People who can't bend, kneel or stretch easily need help with light things that fall to the floor or sit on a high shelf: a letter, a sock, a drinks can, a dropped pin. They also need the help away from home, so it has to go into a shoulder bag. We want a folding reacher grabber: a hand grip with a trigger at one end and jaws at the other.

One weak hand works it, and the jaws reopen by themselves. The user unfolds and folds it without tools, and no part may come away and get lost. It stays folded in the bag, with nothing sprawling open. It must pick up a sheet of paper and steel pins. It hangs on a walking frame between uses. It lives indoors, on damp bathroom floors and sometimes in the rain.

The maker is a household-goods firm with presses, moulding, machining, welding and an assembly line. Its suppliers offer castings, tube, profiles, sheet parts, wire goods, textiles, coatings and standard hardware.

| Item | Target or limit |
|---|---|
| Volume | 50,000 a year |
| Length, open | at least 580 mm |
| Size, folded | at most 400 x 170 x 25 mm |
| Mass | at most 160 g |
| Jaw opening at the tips | at least 70 mm |
| Object lifted at full reach | 400 g, smooth packets included |
| Finger pull to hold it | at most 50 N |
| Hard pull on the trigger | 90 N without damage |
| Frame tube to hang on | 25 mm diameter |

---

**What the numbers ask for**

A 400 g object weighs 3.9 N. At the jaws, about 540 mm ahead of the trigger, it bends the tool with 2.1 N·m. Halfway along, where the tool must come apart or fold, it still gives about 1.2 N·m. With the nose pointing down, the joint must also hold the object and the front half's own weight, about 5 N together. The hard pull on the trigger loads the hand end more than any lifted object does.

**Getting 580 mm into 400 mm**

Telescoping tubes come first to mind. The grip, trigger and jaws need about 290 mm that cannot slide into anything. At 580 mm open, two tubes with 20 mm of overlap must span the other 290 mm, so each is 155 mm long and the closed tool is about 445 mm. That is too long.

The halves must therefore lie beside each other. Side by side across the grip, two 12 mm shafts with their rivet heads already pass 25 mm. I stack them in the plane of the grip instead, with the jaw half on top.

A pinned hinge would keep the halves together, but it needs a lock, or the tool folds when the nose is pushed up against a shelf. I use a plug and socket. The front shaft swings over by hand and pushes 20 mm into a sleeve on the rear shaft. The cord that works the jaw tethers the two halves. Over 20 mm, 1.2 N·m becomes a couple of about 60 N, which the ribs in a moulded sleeve must carry.

**A cord that shuts the jaw when folded**

A pull rod would need its own coupling at the joint. A 1.8 mm braided polyester cord simply crosses from one half to the other. Folding takes up about 20 mm of cord and draws the jaw shut; plugging in gives it back, and a spring opens the jaw by 47°. The folded tool is compact without a separate latch on the jaw.

The cord's edge crossing needs care. The sleeve's mouth and the front shaft's web are notched 3 mm wide, and the shaft's notch is rounded to 1 mm on the inside.

**Open channels for shafts**

A closed tube hides the cord and rollers from the assembler and needs slots for trigger and jaw. An open channel takes all of these from one side. Mine is 12 mm wide and 14 mm high with 1.2 mm walls, in 6063-T6 aluminium. The two shafts, 276.5 and 297 mm long, weigh about 68 g. Steel of the same section would weigh about 200 g and break the mass limit alone.

The weakest section is at the trigger's rivet hole, where 2.1 N·m gives about 30 MPa. A 90 N pull, 30 mm from the pivot, adds 2.7 N·m; together they stay below 80 MPa, far below the alloy's yield of about 170. PVC strips snap into shallow grooves in the walls and cover the cord's run.

**One jaw moves**

Two moving jaws would need a second hinged part and a split pull. One jaw that swings 47° with its tip 107 mm from the pivot opens 2 x 107 x sin 23.5° = 85 mm. The other jaw is a fixed nose on the shaft's end, which also carries a 4 x 12 mm magnet for pins. The moving jaw meets it tip first, so paper is caught at the very end.

**From fingers to tips**

The fingers pull about 30 mm from the trigger's pivot, and the cord is tied 37 mm from it. A swing of 38° draws in about 20 mm of cord. At 45 N the cord carries about 45 x 30 / 37 = 36 N. It acts 29.6 mm from the jaw's pivot, so the tips would pinch with 36 x 29.6 / 107 = 10 N. After the spring, the rollers and the changing angles I expect 5.5 to 7 N, still to be tested.

The cord turns over a 6 mm acetal roller in each shaft. Jaw, trigger and rollers all run on brass bushes 9.6 mm long. A rivet draws both channel walls onto each bush; without it, setting the rivet would clamp the moving part.

**Holding the two states**

Open, the plug has 0.18 mm of play in height, so the nose moves about 0.18 / 20 x 300 = 3 mm. That is meant to let a weak hand push it home; the force has yet to be measured. Two ribs press on the channel's springy edges, and a pip on a leaf in the sleeve clicks into a hole in the plug. I estimate about 20 N to pull it out, and 10 N at the loose end of the tolerances.

Folded, a moulded clip on the rear shaft holds the front one. Its mouth is 9.8 mm wide, so each arm spreads 1.1 mm to let the 12 mm shaft pass.

**Processes at 50,000 a year**

- Shafts and strips: about 29 km of channel a year justifies an extrusion die. The channel is sawn, drilled through both walls in line, notched and anodised against damp. The strips are cut to length.
- Grip, trigger, jaws, sleeve and clip: injection-moulded PP, which shrugs off water and gives the clip its spring. The grip is two hollow halves, pegged and ultrasonically welded. Trigger and jaws each need one slide to core them, and the sleeve needs one from each end. Their main walls have draft along the pull. Both jaws get a second shot of TPE, about 50 Shore A, which fuses to the PP. In the moving jaw it also fills the end of the groove, where a blade from below stops it.
- Rollers are moulded, bushes are turned from free-cutting brass, and the spring is coiled from stainless wire.
- Bought: eight 3 x 14 mm semi-tubular rivets, one 3 x 8 mm blind rivet, the magnet and the cord. The steel rivets and the magnet have only nickel plating against rust; a damp test must show that it lasts, or they need a better coating.

**Order of assembly**

1. Weld the grip and push its tongue into the rear shaft.
2. Tie the cord to the trigger. Fit the trigger, lay in the cord, fit the rear roller and set the four rivets.
3. Snap in the rear strip. Lead the cord through the sleeve, press the sleeve on and set its blind rivet, then snap on the clip.
4. Stake the magnet into the fixed jaw and push the jaw into the front shaft.
5. Lead the cord along the front shaft. Fit the front roller, then the moving jaw with its spring, and set the rivets.
6. Snap in the front strip. With the shaft plugged in, hitch the cord to the jaw's horn; this sets its length.

**Check against the brief**

| Target | Verdict |
|---|---|
| 50,000 a year | The chosen processes suit it; machine hours still to be worked out; not costed |
| Open length 580 mm | Met: 655 mm |
| Folded 400 x 170 x 25 mm | Met: about 360 x 153 x 20.6 mm, widest at the clip |
| Mass 160 g | Met: 142 g |
| Opening 70 mm | Met: 85 mm tip to tip, about 75 mm from the open tip straight across to the fixed jaw |
| Lift 400 g | Shafts met; jaws, sleeve and detent to be tested |
| Hold it with 50 N | Dry slippery packets: to be tested, 5.5 N of hold expected for 3.9 N, or 4.7 N on thick, stiff ones. Damp ones: missed until the test shows otherwise |
| Hard pull 90 N | Finger blade: to be tested. Hooked end: missed, open |
| 25 mm tube | Met: about 30 mm between the trigger's hooked end and the shaft |

Slippery packets decide the jaws' faces. With a 5.5 N pinch, 3.9 N needs a friction of 3.9 / (2 x 5.5) = 0.35. Bare PP teeth hold rougher things, but on slick film I put them at 0.25, which holds only 2 x 0.25 x 5.5 = 2.8 N. Both jaws therefore have soft TPE faces, about 30 mm long, over their tips and the teeth next to them; the fixed jaw's rear teeth stay bare PP. On dry film I count on 0.5, so they hold 2 x 0.5 x 5.5 = 5.5 N. A stiff packet over about 35 mm thick, pushed well in, meets only bare PP behind the moving jaw's face. That presses about 63 mm from the pivot, with 5.5 x 107 / 63 = 9.3 N, so on dry film I count on 2 x 0.25 x 9.3 = 4.7 N there. For damp film I have no such figure. Before release a test must show that the jaws hold a slick 400 g packet, dry and damp, with at most 50 N on the trigger. If they slip, the faces' TPE or the cord's leverage has to change.

Other trade-offs:

- The sleeve's ribs near the mouth are estimated at about 22 MPa with a 400 g object. PP yields at about 33, so there is little reserve. If the lifting test dents them, they must be made wider.
- The trigger's throat is estimated at about 20 MPa in a 90 N pull. Its hooked end is for hanging the tool and won't take the same pull. That stays open: the hook must be made stronger, unless the buyer, still to be asked, wants the 90 N on the finger blade only.
- The moving jaw has 0.2 mm of side play over a 16.4 mm thrust face, so its tip wanders 0.2 / 16.4 x 107 = 1.3 mm. The teeth are about 9 mm wide and still overlap.

design.py (build123d, millimetres) builds the pieces and their assembly, and ends with product, the parts list, where each made piece names the folder of its shop programs. Its other words: bodies: what moves as one, the first standing still; joins: how the copies of a body hold; joints: a tree, each at 0 in the pose drawn; after: joints that move first; holds_by: the pair that keeps a setting, or hand, or load; flexible: thin and springy; stops: copies that meet at the end of a range; couples: gears, screws, belts and cables; followers: pushed along until they touch; springs: their two ends; cables: drawn only; order: each copy with the way it comes from, and how far; show: about six seconds of the product at work; stands: false if it is held, hung or bolted down; set: formed after fitting; bends: pressed aside as the other moves; limbs: a latch, tab or flap that bends as part of its piece; carries: the load of its use; yearly: how many are made in a year; spec: the ratings, loads, sizes and flows of such a product; turn: leaves its place by turning.

FILE: design.py
"""Folding reacher, folded. Pieces are drawn in side view: X along the shaft, Y up, Z across."""
from math import asin, atan2, cos, degrees, hypot, radians, sin, tan

from build123d import *


DRAFT, FIT_DRAFT, EDGE_R = 1, 0.6, 0.6
WALL = 2.2  # of the hollow mouldings
PLAY = 0.2  # each side of a moulding or strip in the channel
PRESS = 0.2  # by which the clip's legs and the strips' beads press on the channel
EJECTOR_D, EJECTOR_DEPTH = 4, 0.15
CORE_ANGLE, CORE_HALF, CORE_REACH = 38, 1.5, 160  # slides hollow the moving jaw and the trigger's crook

# Shafts; holes are (along, from the web)
CHANNEL_H, WEB_R, TIP_R = 14, 0.8, 0.4
CHANNEL_W, CHANNEL_WALL = 12, 1.2
INSIDE = CHANNEL_W / 2 - CHANNEL_WALL
BEAD_Y, BEAD_R, BEAD_H = 8.5, 0.7, 0.3  # grooves for the cover strips
REAR_L = 276.5  # ends inside the sleeve
FRONT_L, FRONT_X, FOLD_GAP = 297, 3, 3.5
REAR_RIVETS = GRIP_RIVET_1, GRIP_RIVET_2, TRIGGER_PIVOT, REAR_GUIDE = (11.5, 10), (29, 10), (50, 10), (104, 7.5)
FRONT_RIVETS = NOSE_RIVET_1, NOSE_RIVET_2, FRONT_GUIDE, JAW_PIVOT = (12.5, 7.5), (29.5, 7.5), (58.5, 7.5), (95, 11)
SLEEVE_RIVET = (260, 10.5)
NOTCH_W, NOTCH_L, NOTCH_R = 3, 4.3, 1  # the folded cord crosses here, over a rounded edge

# Rivets: DIN 6791 semi-tubular 3 x 14 and ISO 15977 blind 3 x 8, both for a 3.1 hole
RIVET_D, RIVET_HOLE, HEAD_D, HEAD_H = 3, 3.1, 6, 0.8
RIVET_BORE, RIVET_BORE_L, CLINCH_D, CLINCH_H = 1.9, 3, 4.6, 0.7
MANDREL_D, BULB_D, BULB_L, MOULDED_HOLE = 1.7, 4.2, 2.5, 3.2

# Four rivets draw the channel's walls onto a bush; jaw, trigger and the cord's two rollers turn freely on these
BUSH_D, BUSH_L = 4, 2 * INSIDE
PIVOT_BORE, HUB_D, HUB_HALF = 4.15, 8.2, 4.7
ROLLER_D, ROLLER_BORE, ROLLER_L = 6, 4.2, 9.2

# Sleeve
SLEEVE_X, SLEEVE_L, SLEEVE_FLOOR, SLEEVE_R, SOCKET_L = 249, 49, 2, 1.5, 20
SLEEVE_EJECTORS = (5, 3), (43, 10.5)
SLEEVE_HALF, SLEEVE_GAP = 8.7, 0.1
SOCKET_RIB_W, SOCKET_RIB_H, LEAD_IN_L = 1.2, 0.15, 2
TIGHT, WEB_TIGHT = 0.05, 0.02  # by which a rib presses on a shaft's side, and on its web
PLUG_PLAY = 0.1  # the plug goes in by hand: the ribs stand back from it, but for the two that press on its springy edges
SOCKET_X = SLEEVE_L - SOCKET_L

# Detent: a leaf in the sleeve's far wall, whose pip clicks into a hole in the plug
LEAF_L, LEAF_TIP, LEAF_W, LEAF_SLIT = 13, 2, 6, 1
PIP_L, PIP_W, PIP_H, PIP_RAMP, PIP_BACK = 1.8, 1.8, 0.55, 25, 60
DETENT_HOLE = (FRONT_L - LEAF_L, CHANNEL_H / 2)
PIP_X = SOCKET_X + LEAF_L
LEAF_FROM, LEAF_TO = SOCKET_X + LEAF_SLIT, PIP_X + LEAF_TIP + LEAF_SLIT / 2  # the middle of the slit round it
LEAF_LOW, LEAF_HIGH = (CHANNEL_H - LEAF_W - LEAF_SLIT) / 2, (CHANNEL_H + LEAF_W + LEAF_SLIT) / 2

# Cover strips
STRIP_PROUD, REAR_STRIP_X, FRONT_STRIP_X = 0.5, 114, 107.5
STRIP_T, STRIP_END_GAP = 1, 0.5
REAR_STRIP_L = SLEEVE_X - REAR_STRIP_X - STRIP_END_GAP
FRONT_STRIP_L = FRONT_L - SOCKET_L - FRONT_STRIP_X - STRIP_END_GAP

# Grip, from the lower corner of the shaft's end; outlines are corners (x, y, radius)
GRIP = [(-19, 13.5, 5.5), (-9, -7.5, 9), (-62.5, -50.5, 15), (-57, -64.5, 14), (-40, -81, 15), (-23.5, -74.5, 15), (-18.5, -56, 8),
        (-11.5, -53.5, 5), (-7.5, -40.5, 9), (-1, -36.5, 5), (2.5, -24, 5), (9, -19.5, 6), (19.5, -3, 4), (31, -0.5, 5), (31, 13.5, 5)]
GRIP_DROP, GRIP_EDGE_R, GRIP_DRAFT = 78.8, 4, 3.5
GRIP_NECK, GRIP_HALF, GRIP_FLARE = 6, 9.5, 2.3  # the sides widen toward the butt
SHOULDER_T, SHOULDER_L, SHOULDER_R = 2.5, 33.5, 1.5
SHOULDER_HALF, TONGUE_L, TONGUE_BOSS_D, CUP_FLOOR = 7, 33, 6, 1.5
RIB_Y, RIB_PITCH, RIB_R, RIB_H = -19.5, 3.85, 1, 0.6
RIB_ENDS = [(-11, 0), (-18, -2), (-24, -4), (-29, -6), (-35, -9), (-40, -11), (-45.5, -13.5), (-50.5, -15), (-55, -18), (-56.5, -20)]
CUP_AT, CUP_D, CUP_FLOOR_D = (-36.5, -64.5), 15, 8.5
PEGS, PEG_D, PEG_L, PEG_BOSS_D = [(-8, 6), (0, -12), (-24, -38)], 2.4, 3, 5.4
# Shear weld: the moulded lip is MELT too wide for its rebate over WELD_H, and this melt fills the room beyond the lip
LIP_H, MELT, WELD_H, REBATE_H = 1.6, 0.3, 1.1, 1.9

# Trigger, from its pivot
TRIGGER = [(-6.5, 7.5, 5), (-6.2, -8, 40), (-3, -35.5, 43), (18, -51, 10), (41.5, -43.5, 6), (46.3, -37.8, 2.3), (42.6, -34.6, 2.3),
           (37.5, -40, 7), (17, -45.5, 10), (3, -22, 32), (11.3, -2, 7.5)]
ARM_L, ARM_END, ARM_R, EYE_D = 37, 3.5, 3, 2.5  # the arm lies in the channel
FLANGES = [(5.5, -12), (9.7, -0.5), (31, -1.6)], [(-2, 5.7), (10, 6.4), (31, 7)]  # stiffen the arm; the first runs round the throat into the blade
FLANGE_R, FLANGE_T, FLANGE_HALF = 9, 2.8, 4.5
TRIGGER_HALF, BLADE_HALF, CROOK_HALF = 2.2, 7, 5
FLARE_ANGLE, FLARE_FROM, FLARE_TO, FLARE_R = -75, 18, 33, 30  # the web widens into the crook
CROOK_FLOOR = [(3.5, -23, 0), (16, -48.3, 12), (47, -40, 0)]  # of the groove in the crook's back
BLADE_ROOT = (8.2, -6.2), (1.7, -22), (14.5, -44.3), (6.6, -24)  # crescents: top, back, bottom, front
BLADE_RIM = (4.9, -11.5), (1.9, -22), (10, -40), (4.4, -24)
TRIGGER_EJECTORS = (-1, -7.5, TRIGGER_HALF), (20, -46.8, CROOK_HALF)

# Moving jaw, from its pivot
JAW = [(-104, 8.5, 0), (-106, 8.5, 1), (-110.7, 11.2, 0.8), (-99, 23.5, 60), (-51.5, 43, 215), (-0.5, 45.5, 3.5), (-3.3, 37.5, 2.5),
       (7.6, 2.5, 0), (-8.5, 2.5, 0), (-15, 29, 5), (-43, 29.5, 175), (-69.5, 23, 3), (-74.5, 19.5, 3.5)]
JAW_TEETH, JAW_TOOTH_COUNT, JAW_TOOTH_H = [(-79.5, 21.3), (-91.5, 17), (-101.5, 9.5)], 8, 1.3
HORN = [(-3.5, 36, 0), (2, 37, 4), (4, 31, 1), (3, 29.5, 0.8), (1.6, 30.2, 0.6), (1.4, 33.6, 1), (-2.5, 32.5, 0)]
RING_OUT, RING_IN, RING_DEPTH, LONG_EDGE = 8.2, 6, 0.5, 20
KEEPER_AT, KEEPER_R = (-1, 30.5), 0.9  # a pip under the horn keeps the hitch on
JAW_HALF, JAW_PLATE, HORN_HALF = 4.5, 3.4, 2
JAW_MIDDLE = JAW_PLATE - JAW_HALF  # the jaw's origin lies on the back of its hub plate
HEEL_FROM, HEEL_TO = 2.5, 7.3  # a jaw that is forced open stands on the channel floor with this flat
GROOVE_FLOOR = [(-87, 25.8, 30), (-51, 40.4, 200), (-3.5, 42.8, 1), (-5.6, 37, 0), (0, 19, 0)]
GROOVE_RIBS = [(-52, 37.5), (-32, 41), (-14, 42.5), (-4, 33.5), (-2, 26.5)]  # their roots; the cord lies on the fourth
GROOVE_RIB_T, GROOVE_RIB_L = 2.4, 40
# Below this line tip and teeth are soft
MOVING_FACE = [(-108.4, 0, 0), (-108.4, 11.2, 0.6), (-103, 11.2, 3), (-92, 19, 3), (-78.5, 23.5, 0.6), (-78.5, 0, 0)]
LEG_POCKETS, LEG_POCKET_D = [(-5, 9.5), (0.3, 11.8)], 3.6
SPRING_ROOM_R, SPRING_EXIT, RIM_GAP = 6.2, (2.2, 5.6), (222, 290, 360)  # the far rim is open for the spring's legs and the cord
CORD_HOLE = 2.2
CORD_D, CORD_ENTRY, CORD_EXIT = 1.8, (-15.7, 27.6), (-2.8, 37.7)

# Fixed jaw, from the web at the shaft's end
NOSE_X, RAIL_L = -19, 37
NOSE = [(NOSE_X, -0.2, EDGE_R), (0, -0.2, 0), (0, 18.5, EDGE_R), (-13.5, 18.5, 9), (NOSE_X, 22.5, 0)]
RAIL_FRONT = [(NOSE_X, 23, 0), (-17.7, 22.4, 0), (-16.6, 23.3, 0), (-15.3, 21.3, 0), (-12, 19.5, 0)]
RAIL_TEETH, RAIL_TOOTH_COUNT, RAIL_TOOTH_H = [(-4.4, 19.5), (7, 19.6), (13, 18.8), (19, 17.3), (26, 16.9), (33.5, 18.2)], 14, 0.9
RAIL_HORN = [(35.7, 20.8, 0.5), (RAIL_L, 19.8, 0.5)]
LEDGE_L, LEDGE_Y, LEDGE_HALF = 36, 16.5, 5  # a ledge runs under the teeth
# Above this line the lip and the front teeth are soft
FIXED_FACE = [(-21, 22.1, 0), (-14.5, 17.3, 1), (-2.5, 17.3, 0), (-2.5, 18.6, 0), (8.6, 18.6, 0), (8.6, 30, 0), (-21, 30, 0)]
# Hollows (from, to, half width, top); the ribs between them bear the rivets' squeeze
NOSE_CORES = [(-14.2, -2.2, 4.4, 15.1), (0, 8.5, 2.4, 17.2), (10, 15, 2.4, 16.3), (16.5, 25.5, 2.4, 14.5), (27, 33, 2.4, 14.5)]
SLIT_AT, SLIT_L, SLIT_W, SLIT_ANGLE = (3.2, 15.3), 3.6, 1.2, 50
BUMP_Y, BUMP_R, BUMP_H = 12.3, 3.6, 1.2
MAGNET_AT, STAKE_D = (-17.5, 5.5), 3.3  # a staked lip closes over each end of the magnet
NOSE_HALF, MAGNET_D, MAGNET_L, MAGNET_CHAMFER, MAGNET_SEAT = 6.6, 4, 12, 0.2, 4.1

# Clip: its ring presses on the corners of the folded front shaft
CLIP_X, CLIP_W, BARB_L, LIP_L = 130.5, 14.5, 4.4, 4.7
CLIP_T, CLIP_R, CLIP_END, NECK_R, LIP_ANGLE, BARB, BARB_PLAY = 1.6, 8.7, 45, 3.5, 35, 0.8, 0.3

# Jaw spring: the hook stands beside the jaw's leg
WIRE_D, HOOK_ANGLE, HOOK_L = 0.9, 81, 6.5
COIL_R, COILS, COIL_PITCH, SPRING_Z = 5, 4, 0.95, -4
FLOOR_LEG, JAW_LEG, JAW_LEG_DIP, HOOK_R = 18, 6, 15, 1.8
PRELOAD = 110  # degrees wound up with the jaw shut
JAW_FLOOR = JAW_PIVOT[1] - CHANNEL_WALL
FLOOR_LEG_DIP = degrees(asin((JAW_FLOOR - WIRE_D / 2) / hypot(FLOOR_LEG, COIL_R)) - atan2(COIL_R, FLOOR_LEG))
COIL_ANGLE = 360 * COILS + 180 + JAW_LEG_DIP - FLOOR_LEG_DIP

# Plugging in frees 20.6 mm of cord, which opens the jaw by JAW_SWING; the trigger takes as much up again
# The heel meets the floor only 2 mm of cord later, so that the spring keeps the cord taut as its knots settle
JAW_SWING, HEEL_SWING, TRIGGER_SWING = 47, 53, 38

SECTION = Plane((0, 0, 0), x_dir=(0, 0, -1), z_dir=(1, 0, 0))  # across the shaft
UPRIGHT = (Align.CENTER, Align.CENTER, Align.MIN)


def polar(length, angle):
    return Vector(length * cos(radians(angle)), length * sin(radians(angle)))


def outline(corners):
    """A face through corners (x, y, radius)."""
    with BuildSketch() as shape:
        with BuildLine():
            FilletPolyline([c[:2] for c in corners], radius=[c[2] for c in corners], close=True)
        make_face()
    return shape.sketch


def drafted(profile, height, angle=DRAFT):
    """A profile on the parting plane, extruded up or down with draft."""
    with BuildPart() as prism:
        extrude(profile, abs(height), dir=(0, 0, height))
        draft(prism.faces().filter_by(Axis.Z, reverse=True), Plane.XY, angle if height > 0 else -angle)
    return prism.part


def cored(d, depth):
    """A moulded hole, d at the parting plane and wider toward both faces."""
    with BuildPart() as pin:
        Cone(d / 2, d / 2 + depth * tan(radians(FIT_DRAFT)), depth, align=UPRIGHT)
        mirror(about=Plane.XY)
    return pin.part


def groove(floor):
    """A drafted groove about z = 0, open down and to the left, where its slide leaves."""
    mouth = [Vector(x, y) - polar(CORE_REACH, CORE_ANGLE + lean) for (x, y, r), lean in ((floor[-1], DRAFT), (floor[0], -DRAFT))]
    widest = CORE_HALF + CORE_REACH * tan(radians(DRAFT))
    with BuildPart() as core:
        extrude(outline(floor + [(p.X, p.Y, 0) for p in mouth]), 2 * widest, both=True)
        with BuildSketch(SECTION), Locations((0, max(y for x, y, r in floor) + CORE_HALF)):
            Trapezoid(2 * widest, CORE_REACH, 90 - DRAFT, align=(Align.CENTER, Align.MAX))
        extrude(amount=2 * CORE_REACH, both=True, mode=Mode.INTERSECT)
    return core.part


def teeth(roots, count, height):
    """Corners of evenly spaced teeth that stand to the left of a curve through roots."""
    line, steps = Edge.make_spline([Vector(p) for p in roots]), 2 * count
    points = [line @ (k / steps) + (line % (k / steps)).rotate(Axis.Z, 90) * height * (k % 2) for k in range(steps + 1)]
    return [(p.X, p.Y, 0) for p in points]


def mirrored(half):
    return half + [(-x, y, r) for x, y, r in reversed(half)]


def channel_section():
    side = CHANNEL_W / 2
    with BuildSketch() as section:
        add(outline(mirrored([(side, 0, WEB_R), (side, CHANNEL_H, TIP_R), (INSIDE, CHANNEL_H, TIP_R), (INSIDE, CHANNEL_WALL, TIP_R)])))
        with Locations((0, BEAD_Y)), GridLocations(2 * (INSIDE + BEAD_H - BEAD_R), 0, 2, 1):
            Circle(BEAD_R, mode=Mode.SUBTRACT)
    return section.sketch


def strip_section():
    side, top, foot = INSIDE - PLAY, CHANNEL_H + STRIP_PROUD, BEAD_Y - STRIP_T
    with BuildSketch() as section:
        add(outline(mirrored([(side, top, TIP_R), (side, foot, TIP_R), (side - STRIP_T, foot, TIP_R), (side - STRIP_T, top - STRIP_T, TIP_R)])))
        with Locations((0, BEAD_Y)), GridLocations(2 * (INSIDE + BEAD_H - BEAD_R + PRESS), 0, 2, 1):
            Circle(BEAD_R)
    return section.sketch


def bar(section, length):
    with BuildPart() as profile:
        with BuildSketch(SECTION):
            add(section)
        extrude(amount=length)
    return profile.part


def make_rear_shaft():
    with BuildPart() as shaft:
        add(bar(channel_section(), REAR_L))
        with Locations(*REAR_RIVETS):
            Hole(RIVET_HOLE / 2)
        with Locations((*SLEEVE_RIVET, -CHANNEL_W / 2)):  # through one wall
            Hole(RIVET_HOLE / 2, INSIDE)
    return shaft.part


def make_front_shaft():
    with BuildPart() as shaft:
        add(bar(channel_section(), FRONT_L))
        with Locations(*FRONT_RIVETS):
            Hole(RIVET_HOLE / 2)
        with Locations((*DETENT_HOLE, -CHANNEL_W / 2)):  # through one wall
            Hole(RIVET_HOLE / 2, INSIDE)
        with BuildSketch(Plane.XZ), Locations((FRONT_L, 0)):
            SlotOverall(2 * NOTCH_L, NOTCH_W)
        extrude(amount=-CHANNEL_WALL, mode=Mode.SUBTRACT)
        fillet(shaft.edges(Select.LAST).filter_by_position(Axis.Z, -NOTCH_W / 2, NOTCH_W / 2).group_by(Axis.Y)[-1], NOTCH_R)
    return shaft.part


def make_rear_strip():
    return bar(strip_section(), REAR_STRIP_L)


def make_front_strip():
    return bar(strip_section(), FRONT_STRIP_L)


GRIP_SIDE = Plane.XY.offset(GRIP_NECK).rotated((-GRIP_FLARE, 0, 0))


def grip_side(y):
    """Height of the grip's side above the seam."""
    return GRIP_NECK - y * tan(radians(GRIP_FLARE))


def grip_body(inset):
    """Half the grip's outer form, or with an inset the room inside it."""
    with BuildPart() as body:
        with BuildSketch(GRIP_SIDE.offset(-GRIP_HALF)):
            add(outline(GRIP))
            offset(amount=-inset)
        extrude(amount=GRIP_HALF - inset, taper=GRIP_DRAFT)
        fillet(body.faces().sort_by(Axis.Z)[-1].edges(), GRIP_EDGE_R - inset)
    return body.part


def grip_half():
    # The grip is two hollow halves, pegged and welded
    rivets = [(x, CHANNEL_H - y) for x, y in (GRIP_RIVET_1, GRIP_RIVET_2)]
    t, tongue_h = SHOULDER_T, CHANNEL_H - CHANNEL_WALL - PLAY
    with BuildPart() as half:
        add(grip_body(0))
        add(grip_body(WALL), mode=Mode.SUBTRACT)
        split(bisect_by=Plane.XY)
        # Shoulder round the shaft's end
        with BuildSketch(), Locations((-t / 2, -t / 2)):
            Rectangle(2 * SHOULDER_L, 2 * CHANNEL_H, align=Align.MIN)
        extrude(amount=GRIP_HALF, mode=Mode.SUBTRACT)
        shoulder = [(-t, -t, EDGE_R), (SHOULDER_L, -t, EDGE_R), (SHOULDER_L, 0, 0), (0, 0, 0), (0, CHANNEL_H, 0), (-t, CHANNEL_H, SHOULDER_R)]
        add(drafted(outline(shoulder), SHOULDER_HALF, FIT_DRAFT))
        # Hollow tongue with two rivet bosses
        add(drafted(outline([(-t / 2, -t / 2, 0), (TONGUE_L, -t / 2, 0), (TONGUE_L, tongue_h, WALL), (-t / 2, tongue_h, 0)]), INSIDE - PLAY))
        with BuildSketch(mode=Mode.PRIVATE) as pocket:
            Rectangle(TONGUE_L - WALL, tongue_h - WALL, align=Align.MIN)
            with Locations(*[(x, 0) for x, y in rivets]):
                SlotCenterToCenter(2 * rivets[0][1], TONGUE_BOSS_D, rotation=90, mode=Mode.SUBTRACT)
        add(drafted(pocket.sketch, INSIDE - PLAY - WALL), mode=Mode.SUBTRACT)
        with Locations(*rivets):
            add(cored(MOULDED_HOLE, INSIDE), mode=Mode.SUBTRACT)
        # Cup in the butt
        with Locations(CUP_AT):
            Cone(CUP_FLOOR_D / 2 + CUP_FLOOR, CUP_D / 2 + CUP_FLOOR, grip_side(CUP_AT[1]) - WALL / 2, align=UPRIGHT)
        with Locations((*CUP_AT, CUP_FLOOR)):
            Cone(CUP_FLOOR_D / 2, CUP_D / 2, GRIP_HALF - CUP_FLOOR, align=UPRIGHT, mode=Mode.SUBTRACT)
        # Ribs
        for k, (start, end) in enumerate(RIB_ENDS):
            centre = GRIP_SIDE.from_local_coords(((start + end) / 2, RIB_Y - k * RIB_PITCH, RIB_H - RIB_R))
            with BuildSketch(Plane(centre, x_dir=(1, 0, 0), z_dir=(0, 1, 0))):
                SlotOverall(end - start, 2 * RIB_R)
                split(bisect_by=Plane.XZ, keep=Keep.BOTTOM)
            revolve(axis=Axis(centre, (1, 0, 0)))
    return half.part


def grip_rim(outer, inner, short):
    """A band of the seam between two insets; it ends short of the shoulder."""
    outside, inside = (section(grip_body(inset), Plane.XY, mode=Mode.PRIVATE) for inset in (outer, inner))
    with BuildSketch() as band:
        add(outside)
        add(inside, mode=Mode.SUBTRACT)
        with Locations((-SHOULDER_T - short, -SHOULDER_T - short)):
            Rectangle(2 * SHOULDER_L, 2 * CHANNEL_H, align=Align.MIN, mode=Mode.SUBTRACT)
    return band.sketch


def make_right_grip(welded=True):
    """As welded, or as moulded with the lip's melt stock."""
    with BuildPart() as grip:
        add(grip_half())
        extrude(grip_rim(WALL / 2, WALL, 2 * PLAY), REBATE_H if welded else LIP_H, dir=(0, 0, -1))
        if not welded:
            extrude(grip_rim(WALL / 2 - MELT, WALL, 2 * PLAY), WELD_H, dir=(0, 0, -1))
        for x, y in PEGS:
            with BuildSketch(Plane.XY.offset(grip_side(y) - WALL / 2)), Locations((x, y)):
                Circle(PEG_D / 2)
            extrude(amount=WALL / 2 - grip_side(y) - PEG_L, taper=FIT_DRAFT)
    return grip.part


def make_left_grip():
    with BuildPart() as grip:
        add(grip_half())
        extrude(grip_rim(WALL / 2, WALL + 2 * PLAY, PLAY), REBATE_H, dir=(0, 0, 1), mode=Mode.SUBTRACT)
        for x, y in PEGS:
            with BuildSketch(), Locations((x, y)):
                Circle(PEG_BOSS_D / 2)
            extrude(amount=grip_side(y) - WALL / 2, taper=-DRAFT)
            with Locations((x, y)):
                Cone((PEG_D + PLAY) / 2, PEG_D / 2, grip_side(y) - WALL, align=UPRIGHT, mode=Mode.SUBTRACT)
        mirror(about=Plane.XY, mode=Mode.REPLACE)
    return grip.part

def make_trigger():
    floor, tip = TRIGGER_PIVOT[1] - CHANNEL_WALL, ARM_L + ARM_END
    arm = [(tip, -ARM_END, ARM_R), (tip, floor, ARM_R), (tip - 3 * ARM_R, floor, 0)]  # its top rests on the channel floor
    with BuildPart() as trigger:
        add(drafted(outline(TRIGGER + arm), CROOK_HALF + EDGE_R))
        with BuildSketch(Plane.XZ.rotated((0, 0, FLARE_ANGLE))):
            add(outline([(-tip, TRIGGER_HALF, 0), (FLARE_FROM, TRIGGER_HALF, FLARE_R), (FLARE_TO, CROOK_HALF, FLARE_R), (2 * tip, CROOK_HALF, 0),
                         (2 * tip, BLADE_HALF, 0), (-tip, BLADE_HALF, 0)]))
        extrude(amount=2 * tip, both=True, mode=Mode.SUBTRACT)
        side = trigger.faces().filter_by(lambda face: face.normal_at().Z > 0.5)
        fillet([edge for edge in side.edges() if side.edges().count(edge) == 1], EDGE_R)
        with Locations(*TRIGGER_EJECTORS):
            Hole(EJECTOR_D / 2, EJECTOR_DEPTH)
        # Finger blade
        for z, (top, back, bottom, front) in ((TRIGGER_HALF / 2, BLADE_ROOT), (BLADE_HALF, BLADE_RIM)):
            with BuildSketch(Plane.XY.offset(z)):
                with BuildLine():
                    ThreePointArc(top, back, bottom)
                    ThreePointArc(bottom, front, top)
                make_face()
        loft()
        # Hub and flanges
        with BuildSketch():
            Circle(HUB_D / 2)
        extrude(amount=HUB_HALF, taper=DRAFT)
        for line in FLANGES:
            with BuildSketch():
                with BuildLine():
                    FilletPolyline(line, radius=FLANGE_R)
                    offset(amount=FLANGE_T / 2)
                make_face()
            extrude(amount=FLANGE_HALF, taper=DRAFT)
        mirror(about=Plane.XY)
        add(groove(CROOK_FLOOR), mode=Mode.SUBTRACT)
        add(cored(PIVOT_BORE, INSIDE), mode=Mode.SUBTRACT)
        with Locations((ARM_L, 0)):
            Hole(EYE_D / 2)
    return trigger.part

def jaw_cores():
    """The groove under the moving jaw and the cord's hole."""
    with BuildPart() as cores:
        with Locations((0, 0, JAW_MIDDLE)):
            add(groove(GROOVE_FLOOR))
        with BuildSketch(Plane((*CORD_EXIT, JAW_MIDDLE), z_dir=polar(1, CORE_ANGLE))):
            Circle(CORD_HOLE / 2)
        extrude(amount=2 * WALL, both=True)
    return cores.part


def make_moving_jaw(face=False):
    """The PP jaw, or the soft face that is moulded onto it."""
    profile = outline(JAW + teeth(JAW_TEETH, JAW_TOOTH_COUNT, JAW_TOOTH_H))
    seat = polar(COIL_R + HOOK_R, 90 + JAW_LEG_DIP) - polar(JAW_LEG, JAW_LEG_DIP)  # lies in the spring's hook
    smooth = lambda edge: edge.length > LONG_EDGE  # back and throat are rounded, the teeth stay sharp
    heel = outline([(0, 0, 0), (0, HEEL_FROM - JAW_FLOOR, 0), (HEEL_FROM, -JAW_FLOOR, EDGE_R), (HEEL_TO, -JAW_FLOOR, EDGE_R), (HEEL_TO, 0, 0)])
    with BuildPart() as cells:  # ribs across the groove keep finger and leg from twisting
        add(jaw_cores())
        with BuildSketch(), Locations(*[Vector(root) + polar(WALL, CORE_ANGLE) for root in GROOVE_RIBS]):
            Trapezoid(GROOVE_RIB_T, GROOVE_RIB_L, 90 - FIT_DRAFT, rotation=90 + CORE_ANGLE, align=(Align.CENTER, Align.MIN))
        extrude(amount=CHANNEL_W, both=True, mode=Mode.SUBTRACT)
    with BuildPart() as soft_room:  # the face fills the groove's end behind its teeth
        add(cells)
        with BuildSketch(), Locations((MOVING_FACE[0][0], 0)):
            Rectangle(MOVING_FACE[-1][0] - MOVING_FACE[0][0], CORE_REACH, align=(Align.MIN, Align.CENTER))
        extrude(amount=CHANNEL_W, both=True, mode=Mode.INTERSECT)
        extrude(outline(MOVING_FACE), CHANNEL_W, both=True)
    with BuildPart() as jaw:
        # Far side: a thrust rim round the spring's room bears on the channel's wall
        with BuildSketch(mode=Mode.PRIVATE) as far:
            add(profile)
            Circle(RING_OUT)
            Circle(SPRING_ROOM_R, mode=Mode.SUBTRACT)
            with Locations((0, SPRING_EXIT[0])):
                Rectangle(2 * RING_OUT, SPRING_EXIT[1] - SPRING_EXIT[0], align=(Align.MAX, Align.MIN), mode=Mode.SUBTRACT)
            Polygon((0, 0), *[polar(2 * RING_OUT, angle) for angle in RIM_GAP], align=None, mode=Mode.SUBTRACT)
            with Locations(*LEG_POCKETS):
                Circle(LEG_POCKET_D / 2, mode=Mode.SUBTRACT)
            with Locations(seat):
                Circle(HOOK_R - WIRE_D / 2)
        add([drafted(face, JAW_MIDDLE - HUB_HALF) for face in far.faces()])
        with BuildSketch(Plane.XY.offset(JAW_MIDDLE - JAW_HALF)):
            Circle(CORE_REACH)
            Circle(RING_OUT, mode=Mode.SUBTRACT)
        extrude(amount=-WALL, mode=Mode.SUBTRACT)
        fillet(jaw.faces().filter_by(Axis.Z).group_by(Axis.Z)[1].edges().filter_by(smooth), EDGE_R)
        with BuildSketch():
            Circle(HUB_D / 2)
        extrude(amount=JAW_MIDDLE - HUB_HALF, taper=DRAFT)
        # Near side, with hub plate, heel and thrust ring
        add(drafted(profile, JAW_PLATE))
        fillet(jaw.faces().sort_by(Axis.Z)[-1].edges().filter_by(smooth), EDGE_R)
        with BuildSketch(mode=Mode.PRIVATE) as plate:
            Circle(RING_OUT)
            add(heel, rotation=HEEL_SWING)
        add(drafted(plate.sketch, JAW_MIDDLE + HUB_HALF))
        with Locations((0, 0, JAW_MIDDLE + HUB_HALF)):
            Hole(RING_IN, RING_DEPTH)
        add(cored(PIVOT_BORE, CHANNEL_W), mode=Mode.SUBTRACT)
        # Horn for the cord
        with BuildSketch(Plane.XY.offset(JAW_MIDDLE)):
            add(outline(HORN))
            with Locations(KEEPER_AT):
                Circle(KEEPER_R)
        extrude(amount=HORN_HALF, both=True)
        if face:
            add(soft_room, mode=Mode.INTERSECT)
        else:
            add(cells, mode=Mode.SUBTRACT)
            extrude(outline(MOVING_FACE), CHANNEL_W, both=True, mode=Mode.SUBTRACT)
    return jaw.part


def make_moving_face():
    return make_moving_jaw(face=True)


def nose_cores():
    """The hollows of the fixed jaw, open toward the web."""
    with BuildPart() as cores:
        for start, end, half, top in NOSE_CORES:
            with BuildSketch(Plane.ZX.offset(-WALL)), Locations((0, (start + end) / 2)):
                RectangleRounded(2 * half, end - start, WALL / 2)
            extrude(amount=top + WALL, taper=DRAFT)
    return cores.part


def make_fixed_jaw(face=False):
    """The PP jaw, or the soft face that is moulded onto it."""
    tongue = [(RAIL_L, CHANNEL_WALL + PLAY, EDGE_R), (NOSE_X, CHANNEL_WALL + PLAY, 0)]
    with BuildPart() as jaw:
        add(drafted(outline(NOSE), NOSE_HALF))
        fillet(jaw.faces().sort_by(Axis.Z)[-1].edges(), TIP_R)
        add(drafted(outline(RAIL_FRONT + teeth(RAIL_TEETH, RAIL_TOOTH_COUNT, RAIL_TOOTH_H) + RAIL_HORN + tongue), INSIDE - PLAY))
        with BuildSketch(), Locations((-WALL, CHANNEL_H + PLAY)):
            Rectangle(WALL + LEDGE_L, LEDGE_Y - CHANNEL_H - PLAY, align=Align.MIN)
        extrude(amount=LEDGE_HALF, taper=DRAFT)
        mirror(about=Plane.XY)
        with Locations((NOSE_X + BUMP_R - BUMP_H, BUMP_Y)):
            Sphere(BUMP_R)
        add(nose_cores(), mode=Mode.SUBTRACT)
        with Locations(NOSE_RIVET_1, NOSE_RIVET_2):
            Hole(MOULDED_HOLE / 2)
        with Locations(MAGNET_AT):
            add(cored(MAGNET_SEAT, MAGNET_L / 2), mode=Mode.SUBTRACT)
            Hole(STAKE_D / 2)
        with BuildSketch(), Locations(SLIT_AT):
            SlotOverall(SLIT_L, SLIT_W, rotation=SLIT_ANGLE)
        extrude(amount=NOSE_HALF, both=True, mode=Mode.SUBTRACT)
        extrude(outline(FIXED_FACE), CHANNEL_W, both=True, mode=Mode.INTERSECT if face else Mode.SUBTRACT)
    return jaw.part


def make_fixed_face():
    return make_fixed_jaw(face=True)


def socket(root, mouth, side_ribs, web_ribs, play=0):
    """The room for a shaft's end: drafted, with straight ribs that guide the shaft or press on it, and a lead-in.
    side_ribs are (height, how tight), web_ribs their places across the web; two more lie under the channel's edges.
    The ribs at web and edges stand back by play."""
    at = lambda x: SECTION.offset(x).shift_origin((x, CHANNEL_H / 2, 0))
    opening = SOCKET_RIB_H + abs(mouth - root) * tan(radians(FIT_DRAFT))
    with BuildPart() as room:
        for x, gap in ((root, SOCKET_RIB_H), (mouth, opening)):
            with BuildSketch(at(x)):
                Rectangle(CHANNEL_W + 2 * gap, CHANNEL_H + 2 * gap)
        loft()
        with BuildSketch(SECTION.offset(root)):
            for y, tight in side_ribs:
                with Locations((0, y)), GridLocations(CHANNEL_W + SOCKET_RIB_W - 2 * tight, 0, 2, 1):
                    Rectangle(SOCKET_RIB_W, SOCKET_RIB_W)
            with Locations(*[(z, CHANNEL_H + SOCKET_RIB_W / 2 - WEB_TIGHT + play) for z in web_ribs]):
                Rectangle(SOCKET_RIB_W, SOCKET_RIB_W)
            with Locations((0, -SOCKET_RIB_W - play)), GridLocations(CHANNEL_W, 0, 2, 1):
                Rectangle(2 * SOCKET_RIB_W, 2 * SOCKET_RIB_W)
        extrude(amount=mouth - root, mode=Mode.SUBTRACT)
        for x, gap in ((mouth + (LEAD_IN_L if root > mouth else -LEAD_IN_L), -SOCKET_RIB_H), (mouth, opening + TIGHT)):
            with BuildSketch(at(x)):
                Rectangle(CHANNEL_W + 2 * gap, CHANNEL_H + 2 * gap)
        loft()
    return room.part


def sleeve_cores():
    """The rear socket with the window in the stop rib, and the front socket with the cord's notch.
    The detent's pip lies between them: a finger of the rear core forms its steep back."""
    low, high, wall = CHANNEL_WALL, CHANNEL_H - 1.5 * CHANNEL_WALL, -CHANNEL_W / 2
    middle = Plane.XZ.offset(-CHANNEL_H / 2)
    back, top = PIP_X - PIP_L / 2, wall + PIP_H
    crest, ramp = back + PIP_H / tan(radians(PIP_BACK)), PIP_H / tan(radians(PIP_RAMP))
    with BuildPart() as rear_core:
        add(socket(REAR_L - SLEEVE_X, 0, [(CHANNEL_H - SLEEVE_RIVET[1], TIGHT), (high, TIGHT)], [-INSIDE, INSIDE]))
        with BuildSketch(SECTION), Locations((0, CHANNEL_H / 2)):
            Rectangle(2 * INSIDE, CHANNEL_H - 2 * CHANNEL_WALL)
        extrude(amount=SOCKET_X)
        with BuildSketch(middle):
            Polygon((REAR_L - SLEEVE_X, wall - SOCKET_RIB_H), (back, wall), (crest, top), (crest, wall / 2), (REAR_L - SLEEVE_X, wall / 2), align=None)
        extrude(amount=PIP_W / 2, both=True)
    with BuildPart() as front_core:
        add(socket(SOCKET_X, SLEEVE_L, [(low, TIGHT), (high, -PLUG_PLAY)], [-NOTCH_W, NOTCH_W], PLUG_PLAY))
        with BuildSketch(middle):
            Polygon((SOCKET_X, wall - PIP_H), (back + PIP_L + ramp, wall - PIP_H), (back + PIP_L - ramp, top), (SOCKET_X, top), align=None)
        extrude(amount=PIP_W / 2, both=True, mode=Mode.SUBTRACT)
        add(rear_core, mode=Mode.SUBTRACT)
        with BuildSketch(Plane.ZX.offset(CHANNEL_H - CHANNEL_WALL)), Locations((0, FRONT_X + FRONT_L - SLEEVE_X)):
            SlotOverall(2 * NOTCH_L, NOTCH_W, rotation=90)
        extrude(amount=CHANNEL_WALL + FOLD_GAP)
    return rear_core.part, front_core.part


def make_sleeve():
    with BuildPart() as sleeve:
        with BuildSketch(), Locations((0, -SLEEVE_FLOOR)):
            Rectangle(SLEEVE_L, SLEEVE_FLOOR + CHANNEL_H + FOLD_GAP - SLEEVE_GAP, align=Align.MIN)
        extrude(amount=SLEEVE_HALF, taper=FIT_DRAFT)
        fillet(sleeve.faces().sort_by(Axis.Z)[-1].edges().filter_by(Axis.X), SLEEVE_R)
        mirror(about=Plane.XY)
        add(sleeve_cores(), mode=Mode.SUBTRACT)
        with Locations(*[(x, y, SLEEVE_HALF) for x, y in SLEEVE_EJECTORS]):
            Hole(EJECTOR_D / 2, EJECTOR_DEPTH)
        with Locations((SLEEVE_RIVET[0] - SLEEVE_X, CHANNEL_H - SLEEVE_RIVET[1], SLEEVE_HALF)):
            Hole(MOULDED_HOLE / 2, SLEEVE_HALF)
        # Slit round the detent's leaf
        with BuildSketch(Plane.XY.offset(-CHANNEL_W / 2)):
            with BuildLine():
                FilletPolyline((LEAF_FROM, LEAF_LOW), (LEAF_TO, LEAF_LOW), (LEAF_TO, LEAF_HIGH), (LEAF_FROM, LEAF_HIGH), radius=LEAF_SLIT)
                offset(amount=LEAF_SLIT / 2)
            make_face()
        extrude(amount=CHANNEL_W / 2 - SLEEVE_HALF, mode=Mode.SUBTRACT)
    return sleeve.part


def make_clip():
    """Drawn across the shaft: two barbed legs round the rear shaft, and a ring with flared lips above it."""
    leg = CHANNEL_W / 2 - PRESS
    barb = [(leg, -BARB_PLAY, 0), (leg - BARB, -BARB_PLAY, 0), (leg - BARB, -BARB_PLAY - BARB, 0), (leg + EDGE_R, -BARB_L, TIP_R)]
    with BuildPart() as clip:
        with BuildSketch() as side:
            with BuildLine():
                ring = CenterArc((0, CHANNEL_H + FOLD_GAP + CHANNEL_H / 2), CLIP_R + CLIP_T / 2, -90, 90 + CLIP_END)
                neck = JernArc(ring @ 1, ring % 1, NECK_R, -CLIP_END - LIP_ANGLE)
                Line(neck @ 1, neck @ 1 + (neck % 1) * LIP_L)
                offset(amount=CLIP_T / 2)
            make_face()
            add(outline([(0, CHANNEL_H, 0), (leg, CHANNEL_H, EDGE_R), *barb, (leg + CLIP_T, -BARB_L, TIP_R),
                         (leg + CLIP_T, CHANNEL_H + 2.5 * CLIP_T, 0), (0, CHANNEL_H + CLIP_T / 2, 0)]))
            fillet(side.vertices().sort_by_distance((leg + CLIP_T, CHANNEL_H + 2 * CLIP_T))[0], NECK_R)
            split(bisect_by=Plane.YZ)
            mirror(about=Plane.YZ)
        extrude(amount=CLIP_W / 2, taper=DRAFT)
        mirror(about=Plane.XY)
    return clip.part


def make_bush():
    with BuildPart() as bush:
        Cylinder(BUSH_D / 2, BUSH_L)
        Hole(RIVET_HOLE / 2)
    return bush.part


def make_roller():
    flare = ROLLER_L * tan(radians(FIT_DRAFT))
    with BuildPart() as roller:
        Cone(ROLLER_D / 2 + flare, ROLLER_D / 2, ROLLER_L, align=UPRIGHT)
        Cone(ROLLER_BORE / 2 + flare, ROLLER_BORE / 2, ROLLER_L, align=UPRIGHT, mode=Mode.SUBTRACT)
    return roller.part


def spring_path():
    """From the tip on the channel floor, round the hub, under the jaw's seat and up its front."""
    with BuildLine() as path:
        coil = Helix(COIL_PITCH, COIL_PITCH * COIL_ANGLE / 360, COIL_R, mode=Mode.PRIVATE).rotate(Axis.Z, FLOOR_LEG_DIP - 90)
        Line(coil @ 0 - polar(FLOOR_LEG, FLOOR_LEG_DIP), coil @ 0)
        add(coil)
        leg = Line(coil @ 1, coil @ 1 - polar(JAW_LEG, JAW_LEG_DIP))
        hook = TangentArc(leg @ 1, leg @ 1 - polar(2 * HOOK_R * sin(radians(HOOK_ANGLE / 2)), JAW_LEG_DIP - HOOK_ANGLE / 2), tangent=leg % 1)
        Line(hook @ 1, hook @ 1 + (hook % 1) * HOOK_L)
    return path.wire()


def make_jaw_spring():
    path = spring_path()
    with BuildPart() as spring:
        with BuildSketch(Plane(path @ 0, z_dir=path % 0)):
            Circle(WIRE_D / 2)
        sweep(path=path)
    return spring.part


def make_rivet():
    """As set: head under z = 0, shank through the channel, rolled clinch on top."""
    r, bore, end = RIVET_D / 2, RIVET_BORE / 2, CHANNEL_W + CLINCH_H
    with BuildPart() as rivet:
        with BuildSketch(Plane.XZ):
            add(outline([(0, -HEAD_H, 0), (HEAD_D / 2, -HEAD_H, EDGE_R), (HEAD_D / 2, 0, 0), (r, 0, 0), (r, CHANNEL_W, 0), (CLINCH_D / 2, CHANNEL_W, 0),
                         (CLINCH_D / 2, end, EDGE_R), (bore, end, EDGE_R), (bore, end - RIVET_BORE_L, 0), (0, end - RIVET_BORE_L - bore / 2, 0)]))
        revolve()
    return rivet.part


def make_blind_rivet():
    """As set: head on z = 0, bulb behind the channel's wall."""
    r, grip = RIVET_D / 2, SLEEVE_HALF - INSIDE
    with BuildPart() as rivet:
        with BuildSketch(Plane.XZ):
            add(outline([(0, -HEAD_H, 0), (MANDREL_D / 2, -HEAD_H, 0), (MANDREL_D / 2, HEAD_H, TIP_R), (BULB_D / 2, HEAD_H, r), (HEAD_D / 2, HEAD_H / 3, 0),
                         (HEAD_D / 2, 0, 0), (r, 0, 0), (r, -grip, 0), (BULB_D / 2, -grip, 0), (BULB_D / 2, -grip - BULB_L, r), (0, -grip - BULB_L, 0)]))
        revolve()
    return rivet.part


def make_magnet():
    with BuildPart() as magnet:
        Cylinder(MAGNET_D / 2, MAGNET_L, align=UPRIGHT)
        chamfer(magnet.edges().filter_by(GeomType.CIRCLE), MAGNET_CHAMFER)
    return magnet.part


# Places in the product; the butt of the grip touches z = 0
rear = Pos(0, 0, GRIP_DROP) * Rot(90, 0, 0)
rear_web = rear * Pos(0, CHANNEL_H) * Rot(180, 0, 0)
front = rear * Pos(FRONT_X, CHANNEL_H + FOLD_GAP)
on_rear = lambda hole, z=0: rear * Pos(hole[0], CHANNEL_H - hole[1], z)
on_front = lambda hole, z=0: front * Pos(*hole, z)

if __name__ == "__main__":
    bush, roller, rivet = make_bush(), make_roller(), make_rivet()
    bush_places = [on_rear(TRIGGER_PIVOT), on_rear(REAR_GUIDE), on_front(FRONT_GUIDE), on_front(JAW_PIVOT)]
    rivet_places = [on_rear(h, -CHANNEL_W / 2) for h in REAR_RIVETS] + [on_front(h, -CHANNEL_W / 2) for h in FRONT_RIVETS]
    assembly = Compound(children=[
        rear_web * make_rear_shaft(),  # Rear shaft-1
        rear * make_right_grip(),  # Right grip-1
        rear * make_left_grip(),  # Left grip-1
        on_rear(TRIGGER_PIVOT) * make_trigger(),  # Trigger-1
        rear_web * Pos(REAR_STRIP_X, 0) * make_rear_strip(),  # Rear strip-1
        rear * Pos(SLEEVE_X, 0) * make_sleeve(),  # Sleeve-1
        on_rear(SLEEVE_RIVET, SLEEVE_HALF) * make_blind_rivet(),  # Blind rivet-1
        rear * Pos(CLIP_X + CLIP_W / 2, 0) * Rot(0, 90, 0) * make_clip(),  # Clip-1
        front * make_front_shaft(),  # Front shaft-1
        front * make_fixed_jaw(),  # Fixed jaw-1
        front * make_fixed_face(),  # Fixed face-1
        on_front(MAGNET_AT, -MAGNET_L / 2) * make_magnet(),  # Magnet-1
        on_front(JAW_PIVOT, -JAW_MIDDLE) * make_moving_jaw(),  # Moving jaw-1
        on_front(JAW_PIVOT, -JAW_MIDDLE) * make_moving_face(),  # Moving face-1
        on_front(JAW_PIVOT, SPRING_Z) * make_jaw_spring(),  # Jaw spring-1
        front * Pos(FRONT_STRIP_X, 0) * make_front_strip(),  # Front strip-1
        *[place * bush for place in bush_places],  # Bush
        on_rear(REAR_GUIDE, -ROLLER_L / 2) * roller,  # Roller-1
        on_front(FRONT_GUIDE, -ROLLER_L / 2) * roller,  # Roller-2
        *[place * rivet for place in rivet_places],  # Rivet
    ])


def point(place, *at):
    return [round(v, 3) for v in (place * Pos(Vector(*at))).position]


def via(body, place, at, heading):
    """A point of the cord and its heading there, both given in side view."""
    x, y, z = Vector(heading).normalized()
    return [body, point(place, at), [x, -z, y]]


def turn(body, place, centre, u, v, rise, quarters):
    """The cord tied round centre: it starts at centre + u toward v, and moves on by rise each quarter turn."""
    spokes = [Vector(u), Vector(v), -Vector(u), -Vector(v)]
    return [via(body, place, Vector(centre) + spokes[k % 4] + Vector(rise) * k, spokes[(k + 1) % 4]) for k in range(quarters + 1)]


ROLL, LAY, EYE_LOOP = (ROLLER_D + CORD_D) / 2, CORD_D / 2, ARM_END / 2 + CORD_D / 4
CORD_RISE, CORD_PULL = 50, 45  # degrees: from the front roller to the elbow, and from the pulled arm to the rear roller
HORN_ROOT, HORN_DEPTH = (-1.5, 34.7), 4
cord = [
    # Tied through the eye of the trigger's arm, over the rear roller and through the sleeve
    *turn("trigger", on_rear(TRIGGER_PIVOT), (ARM_L + EYE_LOOP, 0), (0, 0, -TRIGGER_HALF - LAY), (EYE_LOOP, 0), (0, 0), 3),
    via("trigger", on_rear(TRIGGER_PIVOT), (ARM_L, LAY, -TRIGGER_HALF - LAY), (0, 1)),
    via("rear", on_rear(REAR_GUIDE), polar(ROLL, 90 + CORD_PULL), polar(1, CORD_PULL)),
    via("rear", on_rear(REAR_GUIDE), (0, ROLL), (1, 0)),
    via("rear", rear, (REAR_L, CHANNEL_H - CHANNEL_WALL - CORD_D), (1, 0)),
    # Through the notches, along the front shaft and round the front roller
    via("front", front, (FRONT_L - NOTCH_L + CORD_D, 0), (0, 1)),
    via("front", front, (FRONT_L - NOTCH_L - CORD_D, CHANNEL_WALL + CORD_D), (-1, 0)),
    via("front", on_front(FRONT_GUIDE), (0, -ROLL), (-1, 0)),
    via("front", on_front(FRONT_GUIDE), polar(ROLL, 90 + CORD_RISE), polar(1, CORD_RISE)),
    # Through the jaw's elbow, and hitched round its horn
    via("jaw", on_front(JAW_PIVOT), CORD_ENTRY, polar(1, CORD_RISE)),
    via("jaw", on_front(JAW_PIVOT), CORD_EXIT, polar(1, CORE_ANGLE)),
    *turn("jaw", on_front(JAW_PIVOT), HORN_ROOT, (0, 0, HORN_HALF + LAY), (0, -HORN_DEPTH / 2 - LAY), (CORD_D / 5, 0), 5),
]

PLUG = SOCKET_L + PLAY
FOLD_X = (FRONT_X + FRONT_L + SLEEVE_X + SOCKET_X + PLUG) / 2
PINCH, TIP_ARM, FINGERS, RATED_LOAD = 5, 107, 100, 4.5  # N at the tips, mm, full force in N on the trigger, N lifted
X, Y, Z = [1, 0, 0], [0, 1, 0], [0, 0, 1]
MINUS_X, MINUS_Y, MINUS_Z = [-1, 0, 0], [0, -1, 0], [0, 0, -1]
black = lambda folder: {"folder": folder, "material": "PP", "finish": "black plastic"}
green = lambda folder: {"folder": folder, "material": "PVC", "finish": "#14784a plastic", "flexible": True}
soft = lambda folder: {"folder": folder, "material": "TPE", "finish": "#14784a plastic"}

satin = lambda folder: {"folder": folder, "material": "aluminium 6063-T6", "finish": "anodised aluminium"}
hinge = lambda name, on, moves, place, **more: {"name": name, "type": "hinge", "on": on, "moves": moves, "at": point(place), "axis": Y, **more}

product = {
    "name": "Folding reacher",
    "yearly": 50000,
    "pieces": {
        "Rear shaft": satin("rear_shaft"), "Front shaft": satin("front_shaft"),
        "Right grip": {**black("right_grip"), "set": True}, "Left grip": black("left_grip"), "Trigger": black("trigger"),
        "Fixed jaw": {**black("fixed_jaw"), "set": True}, "Moving jaw": black("moving_jaw"), "Sleeve": black("sleeve"),
        "Clip": {**black("clip"), "flexible": True},
        "Rear strip": green("rear_strip"), "Front strip": green("front_strip"),
        "Fixed face": soft("fixed_face"), "Moving face": soft("moving_face"),
        "Bush": {"folder": "bush", "material": "brass C360", "finish": "brass"},
        "Roller": {"folder": "roller", "material": "acetal (POM)", "finish": "black plastic"},
        "Jaw spring": {"folder": "jaw_spring", "material": "stainless spring steel 301", "finish": "stainless steel"},
        "Rivet": {"bought": "DIN 6791 semi-tubular rivet 3x14", "material": "steel", "finish": "nickel", "set": True},
        "Blind rivet": {"bought": "ISO 15977 blind rivet 3x8", "material": "aluminium", "finish": "aluminium", "set": True},
        "Magnet": {"bought": "MAGNET 4x12", "finish": "nickel"},
    },
    "bodies": {
        "rear": ["Rear shaft-1"],
        "trigger": ["Trigger-1"],
        "rear roller": ["Roller-1"],
        "front": ["Front shaft-1", "Fixed jaw-1", "Fixed face-1", "Magnet-1", "Front strip-1", "Jaw spring-1", "Bush-3", "Rivet-5", "Rivet-6", "Rivet-7", "Rivet-8"],
        "front roller": ["Roller-2"],
        "jaw bush": ["Bush-4"],
        "jaw": ["Moving jaw-1", "Moving face-1"],
    },
    "joins": [["Right grip-1", "Left grip-1", "weld"], ["Fixed jaw-1", "Magnet-1", "stake"],
              ["Fixed jaw-1", "Fixed face-1", "weld"], ["Moving jaw-1", "Moving face-1", "weld"],  # the second shot fuses to the first
              ["Clip-1", "Rear shaft-1", "snap"],
              ["Sleeve-1", "Rear shaft-1", "press"], ["Rear strip-1", "Rear shaft-1", "snap"], ["Front strip-1", "Front shaft-1", "snap"]],
    "joints": [
        # The fold has no pin and no fixed axis: the front half comes right out, hangs on the cord, and is led over the sleeve's mouth by hand
        # Only the slide waits for the turn. The clip holds it folded; plugged in, the sleeve's ribs and detent hold it with about 20 N
        {"name": "fold", "type": "turn-slide", "on": "rear", "moves": "front", "at": point(rear, FOLD_X, CHANNEL_H + FOLD_GAP / 2), "axis": MINUS_X, "about": Y,
         "range": {"turn": [0, 180], "slide": [0, PLUG]}, "after": {"fold.turn": 180}, "holds_by": ["Sleeve-1", "Front shaft-1"]},
        hinge("open", "front", "jaw bush", on_front(JAW_PIVOT), range=[0, HEEL_SWING]),
        hinge("jaw", "jaw bush", "jaw", on_front(JAW_PIVOT), range=[-JAW_SWING, 0], after={"open": JAW_SWING}),
        # The range ends with the jaw shut; a hard pull stretches the cord and goes up to 14 degrees further, to the grip's shoulder
        hinge("trigger", "rear", "trigger", on_rear(TRIGGER_PIVOT), range=[0, TRIGGER_SWING], after={"fold.turn": 180, "fold.slide": PLUG, "open": JAW_SWING}),
        hinge("rear roller", "rear", "rear roller", on_rear(REAR_GUIDE)),
        hinge("front roller", "front", "front roller", on_front(FRONT_GUIDE)),
    ],
    # The ratio is a mean: the true one is 0.6 at the start of the pull and 1.2 to 1.35 after its first quarter
    "couples": [{"follows": "jaw", "drive": "trigger", "ratio": -JAW_SWING / TRIGGER_SWING, "cable": True}],
    "cables": [{"d": CORD_D, "finish": "white polyester cord", "through": cord}],
    "stops": [{"joint": "trigger", "at": 0, "between": ["Trigger-1", "Rear shaft-1"]},
              {"joint": "open", "at": 0, "between": ["Moving face-1", "Fixed face-1"]},
              {"joint": "open", "at": HEEL_SWING, "between": ["Moving jaw-1", "Front shaft-1"]},
              {"joint": "fold.slide", "at": PLUG, "between": ["Front shaft-1", "Sleeve-1"]}],
    "limbs": [{"name": "detent", "of": "Sleeve-1", "at": point(rear, SLEEVE_X + SOCKET_X, CHANNEL_H / 2, -(SLEEVE_HALF + CHANNEL_W / 2) / 2), "axis": Z, "range": [0, 3],
               "box": [[LEAF_FROM, LEAF_LOW, -SLEEVE_HALF - PLAY], [LEAF_TO, LEAF_HIGH, -INSIDE]]}],
    "followers": [{"joint": "detent", "between": ["Sleeve-1", "Front shaft-1"], "toward": -1}],
    "bends": [["Clip-1", "Front shaft-1"]],
    "springs": [{"copy": "Jaw spring-1", "from": ["front", point(on_front(JAW_PIVOT, SPRING_Z), spring_path() @ 0)],
                 "to": ["jaw", point(on_front(JAW_PIVOT, SPRING_Z), spring_path() @ 1)]}],
    # The cord is tied to the trigger first, laid in before rollers and strips, and hitched to the horn last; rivets, magnet and the grip's lip are set as they go in
    "order": [
        {"put": ["Rear shaft-1"]},
        {"group": "grip", "steps": [{"put": ["Left grip-1"]}, {"put": ["Right grip-1"], "from": MINUS_Y, "travel": 15}]},
        {"put": ["@grip"], "from": MINUS_X, "travel": 40},
        {"group": "lever", "steps": [{"put": ["Trigger-1"]}, {"put": ["Bush-1"], "from": Y, "travel": 15}]},
        {"put": ["@lever"], "from": MINUS_Z, "travel": 20},
        {"group": "rear guide", "steps": [{"put": ["Roller-1"]}, {"put": ["Bush-2"], "from": Y, "travel": 15}]},
        {"put": ["@rear guide"], "from": MINUS_Z, "travel": 20},
        {"put": ["Rivet-1", "Rivet-2", "Rivet-3", "Rivet-4"], "from": Y, "travel": 20},
        {"put": ["Rear strip-1"], "from": MINUS_Z, "travel": 15},
        {"put": ["Sleeve-1"], "from": X, "travel": 35},
        {"put": ["Blind rivet-1"], "from": MINUS_Y, "travel": 10},
        {"put": ["Clip-1"], "from": Z, "travel": 25},
        {"group": "head", "steps": [
            {"put": ["Front shaft-1"]},
            {"group": "nose", "steps": [{"put": ["Fixed jaw-1"]}, {"put": ["Fixed face-1"], "from": Z, "travel": 10}, {"put": ["Magnet-1"], "from": MINUS_Y, "travel": 20}]},
            {"put": ["@nose"], "from": MINUS_X, "travel": 45},
            {"group": "front guide", "steps": [{"put": ["Roller-2"]}, {"put": ["Bush-3"], "from": Y, "travel": 15}]},
            {"put": ["@front guide"], "from": Z, "travel": 20},
            {"group": "finger", "steps": [{"put": ["Moving jaw-1"]}, {"put": ["Moving face-1"], "from": MINUS_Z, "travel": 20}, {"put": ["Jaw spring-1", "Bush-4"], "from": Y, "travel": 15}]},
            {"put": ["@finger"], "from": Z, "travel": 25},
            {"put": ["Rivet-5", "Rivet-6", "Rivet-7", "Rivet-8"], "from": Y, "travel": 20},
            {"put": ["Front strip-1"], "from": Z, "travel": 15}]},
        {"put": ["@head"], "from": Z, "travel": 30},
    ],
    "show": [{"move": {"fold.turn": 180}, "seconds": 2}, {"move": {"fold.slide": PLUG, "open": JAW_SWING}, "seconds": 1},
             {"move": {"trigger": TRIGGER_SWING}, "seconds": 1.2}, {"move": {"trigger": 0}, "seconds": 1}, {"move": {"trigger": TRIGGER_SWING}, "seconds": 1}],
    "stands": False,
    # The loads act on the unfolded reacher: both jaws share the lifted one, and the fingers pull on the blade, 30 mm from the pivot
    "carries": [{"on": ["Fixed jaw-1"], "newtons": RATED_LOAD}],
    "spec": {"size": [360, None, 152], "grams": 142,
             "work": [{"drive": "trigger", "by": "hand", "out": "jaw", "travel": JAW_SWING, "newtons": PINCH * TIP_ARM}],
             "loads": [{"on": "Fixed jaw-1", "newtons": RATED_LOAD}, {"joint": "trigger", "newtons": FINGERS}]},
}
